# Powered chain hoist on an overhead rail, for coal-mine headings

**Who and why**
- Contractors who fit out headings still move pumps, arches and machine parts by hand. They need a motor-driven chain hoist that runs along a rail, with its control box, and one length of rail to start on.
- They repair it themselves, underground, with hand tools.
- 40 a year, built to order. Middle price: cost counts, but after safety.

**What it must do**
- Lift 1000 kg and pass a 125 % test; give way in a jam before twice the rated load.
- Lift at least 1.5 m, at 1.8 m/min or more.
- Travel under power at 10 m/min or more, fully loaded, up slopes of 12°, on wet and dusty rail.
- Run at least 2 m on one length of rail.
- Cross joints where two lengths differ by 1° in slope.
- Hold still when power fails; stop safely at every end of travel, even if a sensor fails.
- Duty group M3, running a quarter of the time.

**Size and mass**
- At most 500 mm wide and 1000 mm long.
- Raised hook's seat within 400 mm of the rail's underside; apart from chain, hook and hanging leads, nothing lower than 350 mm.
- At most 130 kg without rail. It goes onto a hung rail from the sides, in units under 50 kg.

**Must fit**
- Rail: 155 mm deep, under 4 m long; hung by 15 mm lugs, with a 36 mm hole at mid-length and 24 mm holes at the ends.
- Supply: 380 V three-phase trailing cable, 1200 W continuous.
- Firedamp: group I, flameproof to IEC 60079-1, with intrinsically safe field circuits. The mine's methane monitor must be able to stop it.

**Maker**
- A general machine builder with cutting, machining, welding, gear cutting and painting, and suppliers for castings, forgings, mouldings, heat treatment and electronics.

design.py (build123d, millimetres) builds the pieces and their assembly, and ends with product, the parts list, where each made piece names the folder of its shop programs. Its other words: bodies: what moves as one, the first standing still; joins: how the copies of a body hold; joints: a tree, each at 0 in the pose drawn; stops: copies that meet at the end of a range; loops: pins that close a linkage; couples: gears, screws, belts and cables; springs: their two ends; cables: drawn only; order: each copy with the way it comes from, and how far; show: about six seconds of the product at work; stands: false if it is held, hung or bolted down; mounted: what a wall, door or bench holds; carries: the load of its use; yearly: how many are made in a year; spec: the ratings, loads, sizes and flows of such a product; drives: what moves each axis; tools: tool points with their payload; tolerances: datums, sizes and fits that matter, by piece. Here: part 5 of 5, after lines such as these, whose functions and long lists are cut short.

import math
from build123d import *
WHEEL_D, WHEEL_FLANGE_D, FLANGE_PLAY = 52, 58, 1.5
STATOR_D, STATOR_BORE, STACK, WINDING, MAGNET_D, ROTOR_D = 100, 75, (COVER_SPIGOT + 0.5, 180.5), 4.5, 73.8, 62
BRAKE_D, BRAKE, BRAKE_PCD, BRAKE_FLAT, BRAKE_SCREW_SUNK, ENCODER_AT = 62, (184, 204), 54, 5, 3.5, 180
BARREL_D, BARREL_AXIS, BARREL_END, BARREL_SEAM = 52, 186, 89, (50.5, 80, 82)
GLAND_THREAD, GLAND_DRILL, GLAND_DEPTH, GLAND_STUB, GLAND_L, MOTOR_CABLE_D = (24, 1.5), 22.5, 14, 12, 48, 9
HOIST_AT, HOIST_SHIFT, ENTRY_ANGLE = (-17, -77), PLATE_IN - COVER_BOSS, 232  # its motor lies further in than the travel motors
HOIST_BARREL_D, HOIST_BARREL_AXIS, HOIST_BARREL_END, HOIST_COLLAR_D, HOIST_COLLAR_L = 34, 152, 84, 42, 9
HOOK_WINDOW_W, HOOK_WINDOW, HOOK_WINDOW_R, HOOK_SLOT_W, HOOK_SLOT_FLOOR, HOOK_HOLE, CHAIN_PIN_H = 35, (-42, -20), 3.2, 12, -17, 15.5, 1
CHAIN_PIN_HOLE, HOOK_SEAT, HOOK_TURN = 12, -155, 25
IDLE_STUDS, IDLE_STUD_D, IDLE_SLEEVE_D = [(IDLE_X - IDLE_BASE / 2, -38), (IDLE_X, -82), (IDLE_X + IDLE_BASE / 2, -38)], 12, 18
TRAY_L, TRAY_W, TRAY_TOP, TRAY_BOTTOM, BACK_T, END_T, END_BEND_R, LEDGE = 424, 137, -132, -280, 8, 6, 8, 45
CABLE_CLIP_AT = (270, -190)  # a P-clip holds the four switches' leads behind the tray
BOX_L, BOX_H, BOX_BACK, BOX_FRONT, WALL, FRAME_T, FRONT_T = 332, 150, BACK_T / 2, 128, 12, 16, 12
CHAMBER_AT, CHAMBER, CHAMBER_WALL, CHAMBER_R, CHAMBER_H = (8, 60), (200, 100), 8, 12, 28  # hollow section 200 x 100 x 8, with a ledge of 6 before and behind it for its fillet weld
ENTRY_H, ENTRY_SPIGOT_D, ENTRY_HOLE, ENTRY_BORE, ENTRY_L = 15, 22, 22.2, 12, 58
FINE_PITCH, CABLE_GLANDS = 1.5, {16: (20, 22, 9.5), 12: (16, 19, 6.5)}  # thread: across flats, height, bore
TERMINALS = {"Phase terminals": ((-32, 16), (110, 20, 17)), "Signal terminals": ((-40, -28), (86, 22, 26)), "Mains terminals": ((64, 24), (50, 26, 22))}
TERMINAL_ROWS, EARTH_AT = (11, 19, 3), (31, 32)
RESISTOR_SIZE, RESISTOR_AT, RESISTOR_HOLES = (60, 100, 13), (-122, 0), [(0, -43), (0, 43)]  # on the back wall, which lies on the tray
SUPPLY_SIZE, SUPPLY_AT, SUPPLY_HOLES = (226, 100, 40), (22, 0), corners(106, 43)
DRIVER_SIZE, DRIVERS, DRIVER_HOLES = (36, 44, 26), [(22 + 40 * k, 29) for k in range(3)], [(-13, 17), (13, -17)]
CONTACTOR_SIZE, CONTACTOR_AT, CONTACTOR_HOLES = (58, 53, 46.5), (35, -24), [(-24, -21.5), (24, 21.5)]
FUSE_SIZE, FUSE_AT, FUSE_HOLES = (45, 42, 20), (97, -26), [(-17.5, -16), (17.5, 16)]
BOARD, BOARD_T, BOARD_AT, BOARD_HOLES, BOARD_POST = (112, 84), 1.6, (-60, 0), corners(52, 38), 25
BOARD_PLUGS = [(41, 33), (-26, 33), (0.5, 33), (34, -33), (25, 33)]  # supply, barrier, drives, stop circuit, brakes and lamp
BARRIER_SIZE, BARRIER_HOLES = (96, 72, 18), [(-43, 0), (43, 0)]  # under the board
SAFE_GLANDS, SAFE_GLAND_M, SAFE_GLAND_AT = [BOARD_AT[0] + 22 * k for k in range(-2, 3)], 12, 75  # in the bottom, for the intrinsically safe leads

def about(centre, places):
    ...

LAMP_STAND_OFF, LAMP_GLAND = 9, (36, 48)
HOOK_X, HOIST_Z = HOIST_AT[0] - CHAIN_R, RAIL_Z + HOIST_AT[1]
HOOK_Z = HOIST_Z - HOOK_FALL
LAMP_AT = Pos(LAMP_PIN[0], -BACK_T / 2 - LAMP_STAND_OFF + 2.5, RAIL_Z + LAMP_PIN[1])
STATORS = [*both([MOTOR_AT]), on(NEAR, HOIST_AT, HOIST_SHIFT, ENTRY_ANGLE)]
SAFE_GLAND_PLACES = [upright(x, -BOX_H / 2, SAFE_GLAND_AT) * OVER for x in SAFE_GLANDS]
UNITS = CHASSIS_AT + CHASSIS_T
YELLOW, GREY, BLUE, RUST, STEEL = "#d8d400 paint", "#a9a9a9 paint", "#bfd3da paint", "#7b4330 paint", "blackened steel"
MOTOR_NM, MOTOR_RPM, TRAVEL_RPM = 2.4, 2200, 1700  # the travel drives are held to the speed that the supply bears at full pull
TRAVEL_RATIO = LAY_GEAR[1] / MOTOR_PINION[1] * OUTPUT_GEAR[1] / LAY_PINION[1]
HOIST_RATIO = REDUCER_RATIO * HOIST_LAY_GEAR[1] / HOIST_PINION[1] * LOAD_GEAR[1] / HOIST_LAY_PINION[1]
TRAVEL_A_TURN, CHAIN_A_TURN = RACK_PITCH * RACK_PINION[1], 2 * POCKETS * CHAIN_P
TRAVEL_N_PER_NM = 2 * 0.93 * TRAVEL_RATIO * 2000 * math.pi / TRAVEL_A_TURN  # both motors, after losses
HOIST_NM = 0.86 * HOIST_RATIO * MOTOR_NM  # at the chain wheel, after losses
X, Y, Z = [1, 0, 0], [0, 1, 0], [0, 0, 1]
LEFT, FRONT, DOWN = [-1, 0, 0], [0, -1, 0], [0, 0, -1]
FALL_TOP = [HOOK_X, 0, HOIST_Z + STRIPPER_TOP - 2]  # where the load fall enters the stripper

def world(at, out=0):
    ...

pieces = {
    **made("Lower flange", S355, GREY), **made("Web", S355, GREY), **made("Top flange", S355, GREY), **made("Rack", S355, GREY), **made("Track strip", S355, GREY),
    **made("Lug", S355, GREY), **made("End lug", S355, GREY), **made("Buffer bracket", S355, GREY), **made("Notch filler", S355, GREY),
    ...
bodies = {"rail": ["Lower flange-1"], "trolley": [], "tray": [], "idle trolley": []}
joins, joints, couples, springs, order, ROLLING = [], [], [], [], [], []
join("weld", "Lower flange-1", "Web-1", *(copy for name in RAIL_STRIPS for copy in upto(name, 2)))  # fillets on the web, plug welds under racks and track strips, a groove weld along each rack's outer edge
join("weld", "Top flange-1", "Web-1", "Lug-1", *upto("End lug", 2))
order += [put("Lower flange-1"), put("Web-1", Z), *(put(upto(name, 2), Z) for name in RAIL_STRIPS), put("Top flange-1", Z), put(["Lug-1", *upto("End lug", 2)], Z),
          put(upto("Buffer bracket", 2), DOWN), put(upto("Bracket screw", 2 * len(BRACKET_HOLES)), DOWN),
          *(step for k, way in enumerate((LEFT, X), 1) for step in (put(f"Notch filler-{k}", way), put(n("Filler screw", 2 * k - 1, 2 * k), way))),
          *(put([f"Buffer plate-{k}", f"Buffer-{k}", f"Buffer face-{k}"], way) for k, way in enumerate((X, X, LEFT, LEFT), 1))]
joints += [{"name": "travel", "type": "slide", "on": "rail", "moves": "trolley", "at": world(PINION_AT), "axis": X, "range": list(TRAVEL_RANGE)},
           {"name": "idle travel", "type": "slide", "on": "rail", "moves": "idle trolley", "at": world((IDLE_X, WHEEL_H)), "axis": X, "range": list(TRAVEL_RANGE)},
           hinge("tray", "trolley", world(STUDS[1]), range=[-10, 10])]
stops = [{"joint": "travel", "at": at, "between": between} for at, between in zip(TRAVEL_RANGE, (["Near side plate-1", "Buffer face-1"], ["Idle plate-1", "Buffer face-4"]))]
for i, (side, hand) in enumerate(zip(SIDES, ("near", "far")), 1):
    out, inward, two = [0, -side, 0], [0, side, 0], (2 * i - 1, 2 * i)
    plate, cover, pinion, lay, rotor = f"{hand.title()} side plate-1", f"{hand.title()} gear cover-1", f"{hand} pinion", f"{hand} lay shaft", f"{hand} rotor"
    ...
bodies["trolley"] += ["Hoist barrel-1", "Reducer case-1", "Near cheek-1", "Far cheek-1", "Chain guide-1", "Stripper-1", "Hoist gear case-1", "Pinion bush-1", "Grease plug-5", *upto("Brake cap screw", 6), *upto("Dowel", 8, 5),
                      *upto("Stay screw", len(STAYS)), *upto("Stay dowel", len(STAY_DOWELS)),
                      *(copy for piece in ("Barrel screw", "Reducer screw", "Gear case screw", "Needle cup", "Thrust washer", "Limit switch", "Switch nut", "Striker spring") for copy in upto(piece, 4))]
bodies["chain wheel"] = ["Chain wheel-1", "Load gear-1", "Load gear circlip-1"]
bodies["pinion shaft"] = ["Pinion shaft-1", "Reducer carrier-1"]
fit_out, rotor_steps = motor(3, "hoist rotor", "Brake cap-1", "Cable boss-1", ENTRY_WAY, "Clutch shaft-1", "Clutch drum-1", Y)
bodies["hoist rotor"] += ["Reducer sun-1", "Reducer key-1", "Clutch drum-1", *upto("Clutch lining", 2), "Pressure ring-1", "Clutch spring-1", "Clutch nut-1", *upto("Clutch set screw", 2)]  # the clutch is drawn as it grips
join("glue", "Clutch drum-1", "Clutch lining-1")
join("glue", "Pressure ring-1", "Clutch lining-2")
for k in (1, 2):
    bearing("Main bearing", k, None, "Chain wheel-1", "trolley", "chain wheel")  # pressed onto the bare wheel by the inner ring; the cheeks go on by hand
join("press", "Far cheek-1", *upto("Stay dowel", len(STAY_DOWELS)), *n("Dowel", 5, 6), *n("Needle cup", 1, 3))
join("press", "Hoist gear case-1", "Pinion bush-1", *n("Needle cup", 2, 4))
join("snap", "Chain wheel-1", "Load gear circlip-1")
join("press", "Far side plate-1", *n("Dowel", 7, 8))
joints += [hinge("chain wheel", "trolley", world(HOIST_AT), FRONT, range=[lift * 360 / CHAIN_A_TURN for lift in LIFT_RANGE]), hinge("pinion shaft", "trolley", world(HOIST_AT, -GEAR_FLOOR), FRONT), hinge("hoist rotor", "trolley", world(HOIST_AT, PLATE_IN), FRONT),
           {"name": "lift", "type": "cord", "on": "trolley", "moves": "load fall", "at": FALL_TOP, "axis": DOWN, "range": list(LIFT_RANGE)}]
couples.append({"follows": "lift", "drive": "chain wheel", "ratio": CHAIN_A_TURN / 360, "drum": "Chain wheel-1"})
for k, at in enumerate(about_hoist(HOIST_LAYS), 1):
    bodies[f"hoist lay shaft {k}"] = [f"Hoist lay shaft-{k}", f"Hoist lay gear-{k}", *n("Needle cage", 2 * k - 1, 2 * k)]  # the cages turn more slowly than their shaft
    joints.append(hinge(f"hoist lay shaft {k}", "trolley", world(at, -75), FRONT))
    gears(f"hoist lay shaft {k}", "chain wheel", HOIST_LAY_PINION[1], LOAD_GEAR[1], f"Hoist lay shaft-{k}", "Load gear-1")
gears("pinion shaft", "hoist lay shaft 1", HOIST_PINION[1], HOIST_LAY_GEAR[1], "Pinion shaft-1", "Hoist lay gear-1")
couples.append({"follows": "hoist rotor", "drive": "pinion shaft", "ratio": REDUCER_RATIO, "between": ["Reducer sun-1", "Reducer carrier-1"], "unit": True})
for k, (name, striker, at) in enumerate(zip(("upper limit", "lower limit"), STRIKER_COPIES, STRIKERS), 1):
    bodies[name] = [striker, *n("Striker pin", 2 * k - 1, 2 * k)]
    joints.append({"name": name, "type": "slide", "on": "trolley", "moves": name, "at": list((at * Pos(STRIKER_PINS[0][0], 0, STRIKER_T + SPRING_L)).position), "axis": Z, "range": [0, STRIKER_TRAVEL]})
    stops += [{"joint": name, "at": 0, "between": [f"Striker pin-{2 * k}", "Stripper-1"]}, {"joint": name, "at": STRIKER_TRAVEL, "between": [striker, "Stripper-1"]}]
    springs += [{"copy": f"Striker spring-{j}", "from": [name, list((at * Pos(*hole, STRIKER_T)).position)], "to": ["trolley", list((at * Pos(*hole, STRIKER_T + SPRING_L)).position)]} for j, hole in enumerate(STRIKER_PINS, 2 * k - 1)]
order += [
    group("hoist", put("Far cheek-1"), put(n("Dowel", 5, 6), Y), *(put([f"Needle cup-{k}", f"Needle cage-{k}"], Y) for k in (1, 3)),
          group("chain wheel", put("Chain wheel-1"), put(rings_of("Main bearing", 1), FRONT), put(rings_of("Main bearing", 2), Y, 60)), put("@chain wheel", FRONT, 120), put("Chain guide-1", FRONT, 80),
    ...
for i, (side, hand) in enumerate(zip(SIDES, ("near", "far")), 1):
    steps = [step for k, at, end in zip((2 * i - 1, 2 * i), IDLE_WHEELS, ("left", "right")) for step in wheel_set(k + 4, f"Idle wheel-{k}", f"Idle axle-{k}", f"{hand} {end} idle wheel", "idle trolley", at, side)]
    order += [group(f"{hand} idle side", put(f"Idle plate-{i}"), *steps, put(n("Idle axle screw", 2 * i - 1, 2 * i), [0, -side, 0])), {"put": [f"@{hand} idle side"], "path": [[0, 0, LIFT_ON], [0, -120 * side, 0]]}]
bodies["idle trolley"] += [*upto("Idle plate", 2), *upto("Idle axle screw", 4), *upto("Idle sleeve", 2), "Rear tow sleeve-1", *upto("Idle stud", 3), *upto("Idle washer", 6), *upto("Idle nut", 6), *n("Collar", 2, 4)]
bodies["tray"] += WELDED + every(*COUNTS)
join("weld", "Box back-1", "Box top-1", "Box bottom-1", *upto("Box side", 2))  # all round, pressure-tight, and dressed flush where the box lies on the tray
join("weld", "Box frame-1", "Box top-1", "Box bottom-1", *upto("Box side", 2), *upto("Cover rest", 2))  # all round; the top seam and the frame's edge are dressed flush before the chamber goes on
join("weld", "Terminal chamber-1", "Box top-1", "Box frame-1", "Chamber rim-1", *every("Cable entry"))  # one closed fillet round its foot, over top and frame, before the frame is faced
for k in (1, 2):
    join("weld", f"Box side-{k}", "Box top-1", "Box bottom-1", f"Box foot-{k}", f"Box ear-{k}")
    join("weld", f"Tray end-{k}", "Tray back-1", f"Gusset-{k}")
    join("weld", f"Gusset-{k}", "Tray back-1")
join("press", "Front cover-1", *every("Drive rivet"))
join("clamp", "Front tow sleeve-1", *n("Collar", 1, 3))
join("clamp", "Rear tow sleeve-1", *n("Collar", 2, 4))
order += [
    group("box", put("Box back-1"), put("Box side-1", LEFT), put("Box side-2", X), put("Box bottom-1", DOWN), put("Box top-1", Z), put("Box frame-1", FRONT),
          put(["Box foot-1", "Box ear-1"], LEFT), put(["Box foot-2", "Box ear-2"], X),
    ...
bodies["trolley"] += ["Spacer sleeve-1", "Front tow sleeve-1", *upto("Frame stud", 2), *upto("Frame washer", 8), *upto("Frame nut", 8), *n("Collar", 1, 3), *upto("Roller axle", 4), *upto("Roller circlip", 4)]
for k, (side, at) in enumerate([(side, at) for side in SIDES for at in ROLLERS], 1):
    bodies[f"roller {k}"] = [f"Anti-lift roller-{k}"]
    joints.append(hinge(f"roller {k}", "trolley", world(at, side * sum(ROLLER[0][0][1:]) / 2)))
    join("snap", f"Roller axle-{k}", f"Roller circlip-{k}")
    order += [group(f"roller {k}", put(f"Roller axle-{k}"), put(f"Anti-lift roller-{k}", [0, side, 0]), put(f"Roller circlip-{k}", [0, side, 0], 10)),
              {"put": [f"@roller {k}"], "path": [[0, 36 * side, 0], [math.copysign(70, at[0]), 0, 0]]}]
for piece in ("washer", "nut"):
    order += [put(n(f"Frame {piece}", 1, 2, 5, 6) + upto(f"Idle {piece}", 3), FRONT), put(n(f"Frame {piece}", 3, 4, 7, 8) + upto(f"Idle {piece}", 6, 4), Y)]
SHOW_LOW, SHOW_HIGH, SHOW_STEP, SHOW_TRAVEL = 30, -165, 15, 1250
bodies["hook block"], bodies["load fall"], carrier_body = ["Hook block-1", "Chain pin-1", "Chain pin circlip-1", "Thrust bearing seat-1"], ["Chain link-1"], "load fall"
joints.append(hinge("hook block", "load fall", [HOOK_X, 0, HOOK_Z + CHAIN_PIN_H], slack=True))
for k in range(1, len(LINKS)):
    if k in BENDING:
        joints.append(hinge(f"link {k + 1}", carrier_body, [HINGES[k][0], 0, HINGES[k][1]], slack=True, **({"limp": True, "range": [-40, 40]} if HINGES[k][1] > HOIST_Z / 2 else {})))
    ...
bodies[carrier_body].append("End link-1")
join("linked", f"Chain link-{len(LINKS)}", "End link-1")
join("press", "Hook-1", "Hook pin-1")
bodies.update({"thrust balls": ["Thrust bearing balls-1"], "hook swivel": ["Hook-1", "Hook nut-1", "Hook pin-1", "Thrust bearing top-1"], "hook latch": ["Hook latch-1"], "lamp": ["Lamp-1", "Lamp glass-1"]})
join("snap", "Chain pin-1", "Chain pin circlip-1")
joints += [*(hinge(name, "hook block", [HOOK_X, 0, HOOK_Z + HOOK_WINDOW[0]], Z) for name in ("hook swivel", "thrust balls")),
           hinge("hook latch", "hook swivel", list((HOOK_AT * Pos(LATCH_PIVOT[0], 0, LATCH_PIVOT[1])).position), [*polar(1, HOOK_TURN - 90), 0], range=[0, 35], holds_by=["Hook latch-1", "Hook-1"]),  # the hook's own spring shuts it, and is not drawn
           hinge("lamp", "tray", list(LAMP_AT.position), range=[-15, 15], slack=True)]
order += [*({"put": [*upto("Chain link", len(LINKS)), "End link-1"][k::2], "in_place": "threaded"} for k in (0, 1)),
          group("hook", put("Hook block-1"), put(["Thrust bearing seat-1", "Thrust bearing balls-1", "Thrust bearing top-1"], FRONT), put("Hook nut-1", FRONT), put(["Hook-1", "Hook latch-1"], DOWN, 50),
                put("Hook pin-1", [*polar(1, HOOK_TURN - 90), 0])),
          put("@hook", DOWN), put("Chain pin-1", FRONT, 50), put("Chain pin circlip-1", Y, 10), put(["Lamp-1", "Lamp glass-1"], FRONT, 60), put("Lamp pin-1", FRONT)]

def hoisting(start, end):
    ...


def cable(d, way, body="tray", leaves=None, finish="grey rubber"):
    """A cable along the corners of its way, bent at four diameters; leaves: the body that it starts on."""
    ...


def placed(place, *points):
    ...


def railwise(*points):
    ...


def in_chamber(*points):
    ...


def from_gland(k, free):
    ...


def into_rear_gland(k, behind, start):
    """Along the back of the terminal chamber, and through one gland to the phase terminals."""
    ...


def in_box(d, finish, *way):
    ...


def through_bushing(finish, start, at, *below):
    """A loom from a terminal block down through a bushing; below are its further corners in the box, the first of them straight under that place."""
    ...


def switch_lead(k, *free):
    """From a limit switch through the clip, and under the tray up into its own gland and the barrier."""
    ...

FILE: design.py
def motor_leads(k, start, height):
    """From the gland: three phases to the winding, a pair to the brake, and the encoder's lead."""
    top, rim, reader = STACK[1] + WINDING, BRAKE_D / 2, BRAKE[0] - 1
    if height < BRAKE[0] + 5:
        phase, brake, encoder = [(start, height - 1.5), (47, top - 1)], [(start, height + 2.5), (rim, height + 3)], [(start, -4.5, height - 0.5), (39.5, -4.5, height + 0.5), (34, -4.5, reader), (28.5, -4.5, reader)]
    else:
        phase, brake, encoder = [(start, height - 2), (36, height - 2), (39.5, top)], [(start, height - 1.5), (rim, height - 3.5)], [(start, 0, height + 3), (33, 0, height + 3), (33, 0, reader), (28.5, 0, reader)]
    leads = [(2, "orange plastic", [(r, y, z) for r, z in phase]) for y in (-2.2, 0, 2.2)] + [(1.5, "black plastic", [(r, y, z) for r, z in brake]) for y in (-4.4, 4.4)] + [(1, "green plastic", encoder)]
    return [cable(d, placed(STATORS[k], *way), "trolley", finish=finish) for d, finish, way in leads]


def hall_lead(k, start, height):
    """From the gland to the Hall sensors in the winding's head."""
    top = STACK[1] + WINDING
    way = [(start, 4.5, height - 1), (46.5, 4.5, top - 1)] if height < BRAKE[0] + 5 else [(start, 4.2, height + 1), (36, 4.2, height + 1), (37, 14, top)]
    return cable(1, placed(STATORS[k], *way), "trolley", finish="yellow plastic")


#   380 V 3~, 2.2 A: trailing cable at the right entry, mains terminals and bushing of its own, 6 A fuses, contactor, power supply; earth on its own screw in the terminal chamber
#   48 V, 21 A: power supply to the three servo drives (13 A at rated torque, 27 A for seconds), 2.5 mm2; dead when the contactor drops. Travel and lift never run together
#   48 V back: a sinking load gives 260 W, a run downhill 470 W; the chopper of drive 1 turns them to heat in the braking resistor on the back wall, whose cut-out stops the drives. Duty S3, 25 percent
#   24 V, 3 A: the supply's auxiliary output, fed ahead of the contactor, to the control board and the barrier; the board's 5 V feed the controller and CAN
#   8.2 V, 8 mA a channel, intrinsically safe: from the barrier through the five bottom glands to the four limit switches, the pendant's buttons and the methane monitor's contact
# Near and far travel motors and hoist motor: servo drives 1, 2 and 3, by a hybrid cable (3 x 1.5 phases, 2 x 0.25 brake, 8 x 0.14 feedback) to 9 of 11 phase terminals and 30 of 38 signal terminals
# Feedback (5 V, 0 V, three Halls, encoder A, B and index): a screened loom from the signal terminals to each servo drive, which gives the 5 V; drive 3 sees the clutch slip as Hall steps that the encoder lacks, and shuts the brake
# Plug J3 of the board to the three drives: CAN, 24 V for their logic, safe torque off, the four limits, and the way to and from each drive's brake contact
# Three brakes (24 V, 0.5 A, applied without current): stop relay, the contactor's auxiliary contact, the brake contact of their own drive, plug J5, the brake, and a switch on the board, all in series
# Lamp (0.2 A, plug J5 to the last two phase terminals) and contactor coil (0.15 A, plug J4): a switch on the board each
# Limit switches, left, right, up and down: each is damped while its way is free, so that a broken lead stops that direction. From the barrier to J2, and on the board both to the controller and through J3 to the drives' own limit inputs:
#   left and right stop drives 1 and 2, up and down stop drive 3. No count is needed after a power cut
# Emergency stop on the pendant, and methane monitor: in series on the barrier's stop relay (plug J4). Contactor coil, safe torque off and brakes all take their 24 V from behind it, so a welded contactor defeats neither of the other two
#   The controller reads the relay and the auxiliary contact apart, and won't start on a contactor that stayed shut
PHASE_FACES = [TERMINALS["Phase terminals"][0][1] + k * TERMINALS["Phase terminals"][1][1] / 2 for k in (-1, 1)]
SIGNAL_END, MAINS_FACE = TERMINALS["Signal terminals"][0][0] + TERMINALS["Signal terminals"][1][0] / 2, TERMINALS["Mains terminals"][0][1] - TERMINALS["Mains terminals"][1][1] / 2
CLIP_PLACES, UNDER_TRAY = [(BACK_T / 2 + 6.3 + k * 1.6, CABLE_CLIP_AT[1] + j * 1.6) for j in (-1, 1) for k in (1, -1)], TRAY_BOTTOM - 32
PLUG_LEVEL, SUPPLY_SIDE, SUPPLY_MID, LANE = UNITS + BOARD_POST + BOARD_T + 10, SUPPLY_SIZE[1] / 2, BOX_BACK + WALL + 22, BOX_H / 2 - WALL - 2
DRIVER_EDGE = DRIVERS[0][1] + DRIVER_SIZE[1] / 2
SUPPLY_PLUG, BARRIER_PLUG, DRIVE_PLUG, STOP_PLUG, BRAKE_PLUG = ((*at, PLUG_LEVEL) for at in about(BOARD_AT, BOARD_PLUGS))
MOTOR_GLANDS = 2 * [(BARREL_END - GLAND_STUB, BARREL_AXIS)] + [(HOIST_BARREL_END - GLAND_STUB, HOIST_BARREL_AXIS - HOIST_SHIFT)]
ENTRY_MOUTH, CONTACTOR_END = CHAMBER[0] / 2 + ENTRY_L, CONTACTOR_AT[0] - CONTACTOR_SIZE[0] / 2

cables = [
    {"d": 2, "finish": RUST, "through": [["trolley", FALL_TOP, DOWN], ["load fall", [HOOK_X, 0, HOOK_Z + CHAIN_PIN_H + 6], DOWN]]},
    cable(MOTOR_CABLE_D, from_gland(0, 45) + railwise((200, -160, -40)) + in_chamber((-ENTRY_MOUTH - 45, 0, ENTRY_H), (-80, 0, ENTRY_H), (-60, PHASE_FACES[0] - 4, ENTRY_H - 2)), leaves=("trolley", 2)),
    cable(MOTOR_CABLE_D, from_gland(1, 45) + railwise((205, 150, -40)) + into_rear_gland(1, 76, -190), leaves=("trolley", 2)),
    cable(MOTOR_CABLE_D, from_gland(2, 40) + railwise((-60, -125, -262), (60, -110, -215), (165, -95, -110)) + into_rear_gland(0, 64, -270), leaves=("trolley", 4)),
    cable(5, placed(LAMP_AT, (0, LAMP_GLAND[0], -LAMP_GLAND[1]), (0, 95, -LAMP_GLAND[1])) + into_rear_gland(2, 88, -120), leaves=("lamp", 1)),
    switch_lead(0, (150, 176, -8), (165, 176, -130), (205, 40, -192)), switch_lead(1, (140, 168, -14), (155, 168, -130), (195, 37, -192)),
    switch_lead(2, (-30, -81, -140), (78, -81, -140), (80, 50, -180), (200, 26, -186)), switch_lead(3, (72, -81, -160), (72, 44, -186), (195, 22, -186)),
    cable(6, placed(SAFE_GLAND_PLACES[4], (0, 0, CABLE_GLANDS[SAFE_GLAND_M][1]), (0, 0, (BARRIER_SIZE[1] - BOX_H) / 2)), finish="blue plastic"),  # to pendant and methane monitor, drawn as far as the gland
    *(lead for k, at in enumerate(MOTOR_GLANDS) for lead in motor_leads(k, *at)),
    cable(11, in_chamber((ENTRY_MOUTH, 0, ENTRY_H), (90, 0, ENTRY_H), (76, MAINS_FACE - 5.5, ENTRY_H))),  # trailing cable, drawn as far as the entry
    cable(2, in_chamber((39, MAINS_FACE + 4, 8), (EARTH_AT[0], MAINS_FACE + 4, 4), (EARTH_AT[0], EARTH_AT[1] - 5, 2)), finish="green plastic"),

    through_bushing("brown plastic", (58, MAINS_FACE, 18), (74, -25), 59, (82, 48, 98), (90, -4, 98), (FUSE_AT[0], FUSE_AT[1], UNITS + FUSE_SIZE[2])),
    through_bushing("orange plastic", (10, PHASE_FACES[0], 15), (22, -15), DRIVER_EDGE),
    through_bushing("orange plastic", (15, PHASE_FACES[0], 15), (33, -19), 57, (58, DRIVER_EDGE, 79)),
    through_bushing("orange plastic", (20, PHASE_FACES[0], 15), (34, -15), 57, (90, 57, 75), (100, DRIVER_EDGE, 75)),
    through_bushing("grey plastic", (SIGNAL_END, -22, 15), (21, -23), 57.5, (10, 57.5, 83), (-22, 57.5, 83), (-33, 42, PLUG_LEVEL + 2), BRAKE_PLUG),  # brakes and lamp
    in_box(3, "brown plastic", (FUSE_AT[0] - FUSE_SIZE[0] / 2, FUSE_AT[1], UNITS + 12), (CONTACTOR_END + CONTACTOR_SIZE[0], FUSE_AT[1], UNITS + 12)),
    *(in_box(2.5, "brown plastic", (x, y - size[1] / 2, UNITS + 12), (x, -LANE, UNITS + 12), (x, -LANE, SUPPLY_MID), (x, -SUPPLY_SIDE, SUPPLY_MID)) for (x, y), size in ((CONTACTOR_AT, CONTACTOR_SIZE), (FUSE_AT, FUSE_SIZE))),
    *(in_box(2.5, finish, (x + dx, SUPPLY_SIDE, SUPPLY_MID), (x + dx, LANE, SUPPLY_MID), (x + dx, LANE, UNITS + 4), (x + dx, DRIVER_EDGE, UNITS + 4)) for x, _ in DRIVERS for dx, finish in ((9, "red plastic"), (13, "blue plastic"))),
    in_box(2.5, "red plastic", (-19, SUPPLY_SIDE, SUPPLY_MID), (-19, LANE, SUPPLY_MID), (-19, LANE, UNITS - 15), (-19, 53.5, UNITS + 2), (-19, 53.5, 92), (-19, 42, PLUG_LEVEL + 2), SUPPLY_PLUG),  # 24 V
    *(in_box(2.5, "grey plastic", (x, k * BARRIER_SIZE[1] / 2, UNITS + 10), (x, k * 49, UNITS + 10), (x, k * 49, PLUG_LEVEL + 2), (plug_x - 3, y, PLUG_LEVEL)) for x, k, (plug_x, y, _) in ((-90, 1, BARRIER_PLUG), (-27, -1, STOP_PLUG))),  # barrier, and its stop relay
    in_box(3, "red plastic", STOP_PLUG, (CONTACTOR_END, *STOP_PLUG[1:])),  # contactor's coil and auxiliary contact, 24 V
    in_box(4, "violet plastic", DRIVE_PLUG, (-52, 20, PLUG_LEVEL + 6), (DRIVERS[0][0] - 14, 20, PLUG_LEVEL + 6), (DRIVERS[0][0], 20, UNITS + DRIVER_SIZE[2])),  # CAN, logic supply, safe torque off, limits and brake contacts
    *(in_box(3, "violet plastic", (a + DRIVER_SIZE[0] / 2, y, UNITS + 16), (b - DRIVER_SIZE[0] / 2, y, UNITS + 16)) for (a, y), (b, _) in zip(DRIVERS, DRIVERS[1:])),
    *(in_box(2.5, "white plastic", (x, RESISTOR_SIZE[1] / 2, BOX_BACK + WALL + 7), (x, LANE, BOX_BACK + WALL + 7), (x, LANE, z), (DRIVERS[0][0] - 4, LANE, z), (DRIVERS[0][0] - 4, DRIVER_EDGE, z)) for x, z in ((-104, UNITS + 6), (-108, UNITS + 11))),
    through_bushing("green plastic", (SIGNAL_END, -35, 15), (26, -28), DRIVER_EDGE),  # feedback of each motor to its drive
    through_bushing("green plastic", (SIGNAL_END, -31, 18), (31, -27.5), 57, (66, DRIVER_EDGE, 87.5)),
    through_bushing("green plastic", (SIGNAL_END, -27, 21), (34, -23), 59, (96, 59, 83), (106, DRIVER_EDGE, 83)),
    *(hall_lead(k, *at) for k, at in enumerate(MOTOR_GLANDS)),
]

product = {
    "name": "Rack-driven monorail chain hoist for mines, 1000 kg",
    "yearly": 40,
    "pieces": pieces,
    "bodies": bodies,
    "joins": joins,
    "joints": joints,
    "stops": stops,
    "springs": springs,
    "loops": [{"between": ["tray", "idle trolley"], "at": world(IDLE_STUDS[2]), "axis": Y}],
    "couples": couples,
    "drives": [
        {"joint": "travel", "by": ["Stator-1", "Magnet ring-1"], "rated": round(MOTOR_NM * TRAVEL_N_PER_NM, -2), "peak": round(2 * MOTOR_NM * TRAVEL_N_PER_NM, -2), "speed": round(TRAVEL_RPM / 60 / TRAVEL_RATIO * TRAVEL_A_TURN), "brake": True},
        # The drive's current limits set both torques: peak lifts the 125 percent test load, and stays just under the clutch
        {"joint": "chain wheel", "by": ["Stator-3", "Magnet ring-3"], "rated": round(0.9 * HOIST_NM, -1), "peak": round(1.2 * HOIST_NM, -1), "speed": round(6 * MOTOR_RPM / HOIST_RATIO), "brake": True}],
    "tools": [{"on": "Hook-1", "at": [HOOK_X, 0, HOOK_Z + HOOK_SEAT - 19], "payload_kg": 1000}],
    "carries": [{"on": ["Hook-1"], "newtons": 9810}],
    "cables": cables,
    "order": order,
    "show": [*hoisting(0, SHOW_LOW), *hoisting(SHOW_LOW, SHOW_HIGH), {"move": {"travel": SHOW_TRAVEL, "hook swivel": 180, **dict.fromkeys(ROLLING, round(math.degrees(2 * SHOW_TRAVEL / WHEEL_D)))}, "seconds": 2.5}, *hoisting(SHOW_HIGH, 0)],
    "stands": False,
    "mounted": ["Lug-1", "End lug-1", "End lug-2"],
    # The dowel and axle holes of each pair get their last pass with both pieces screwed together; the programs ream each piece alone
    "tolerances": {"together": [*([f"{hand} side plate", piece] for hand in ("Near", "Far") for piece in (f"{hand} gear cover", f"{hand} bearing block")), ["Far cheek", "Near cheek"], *([piece, "Hoist gear case"] for piece in ("Far cheek", "Far side plate"))]},
    "spec": {"grams": 380000, "volts": 380, "watts": 1200},  # an estimate: 100 kg of machine and 280 kg of rail
}
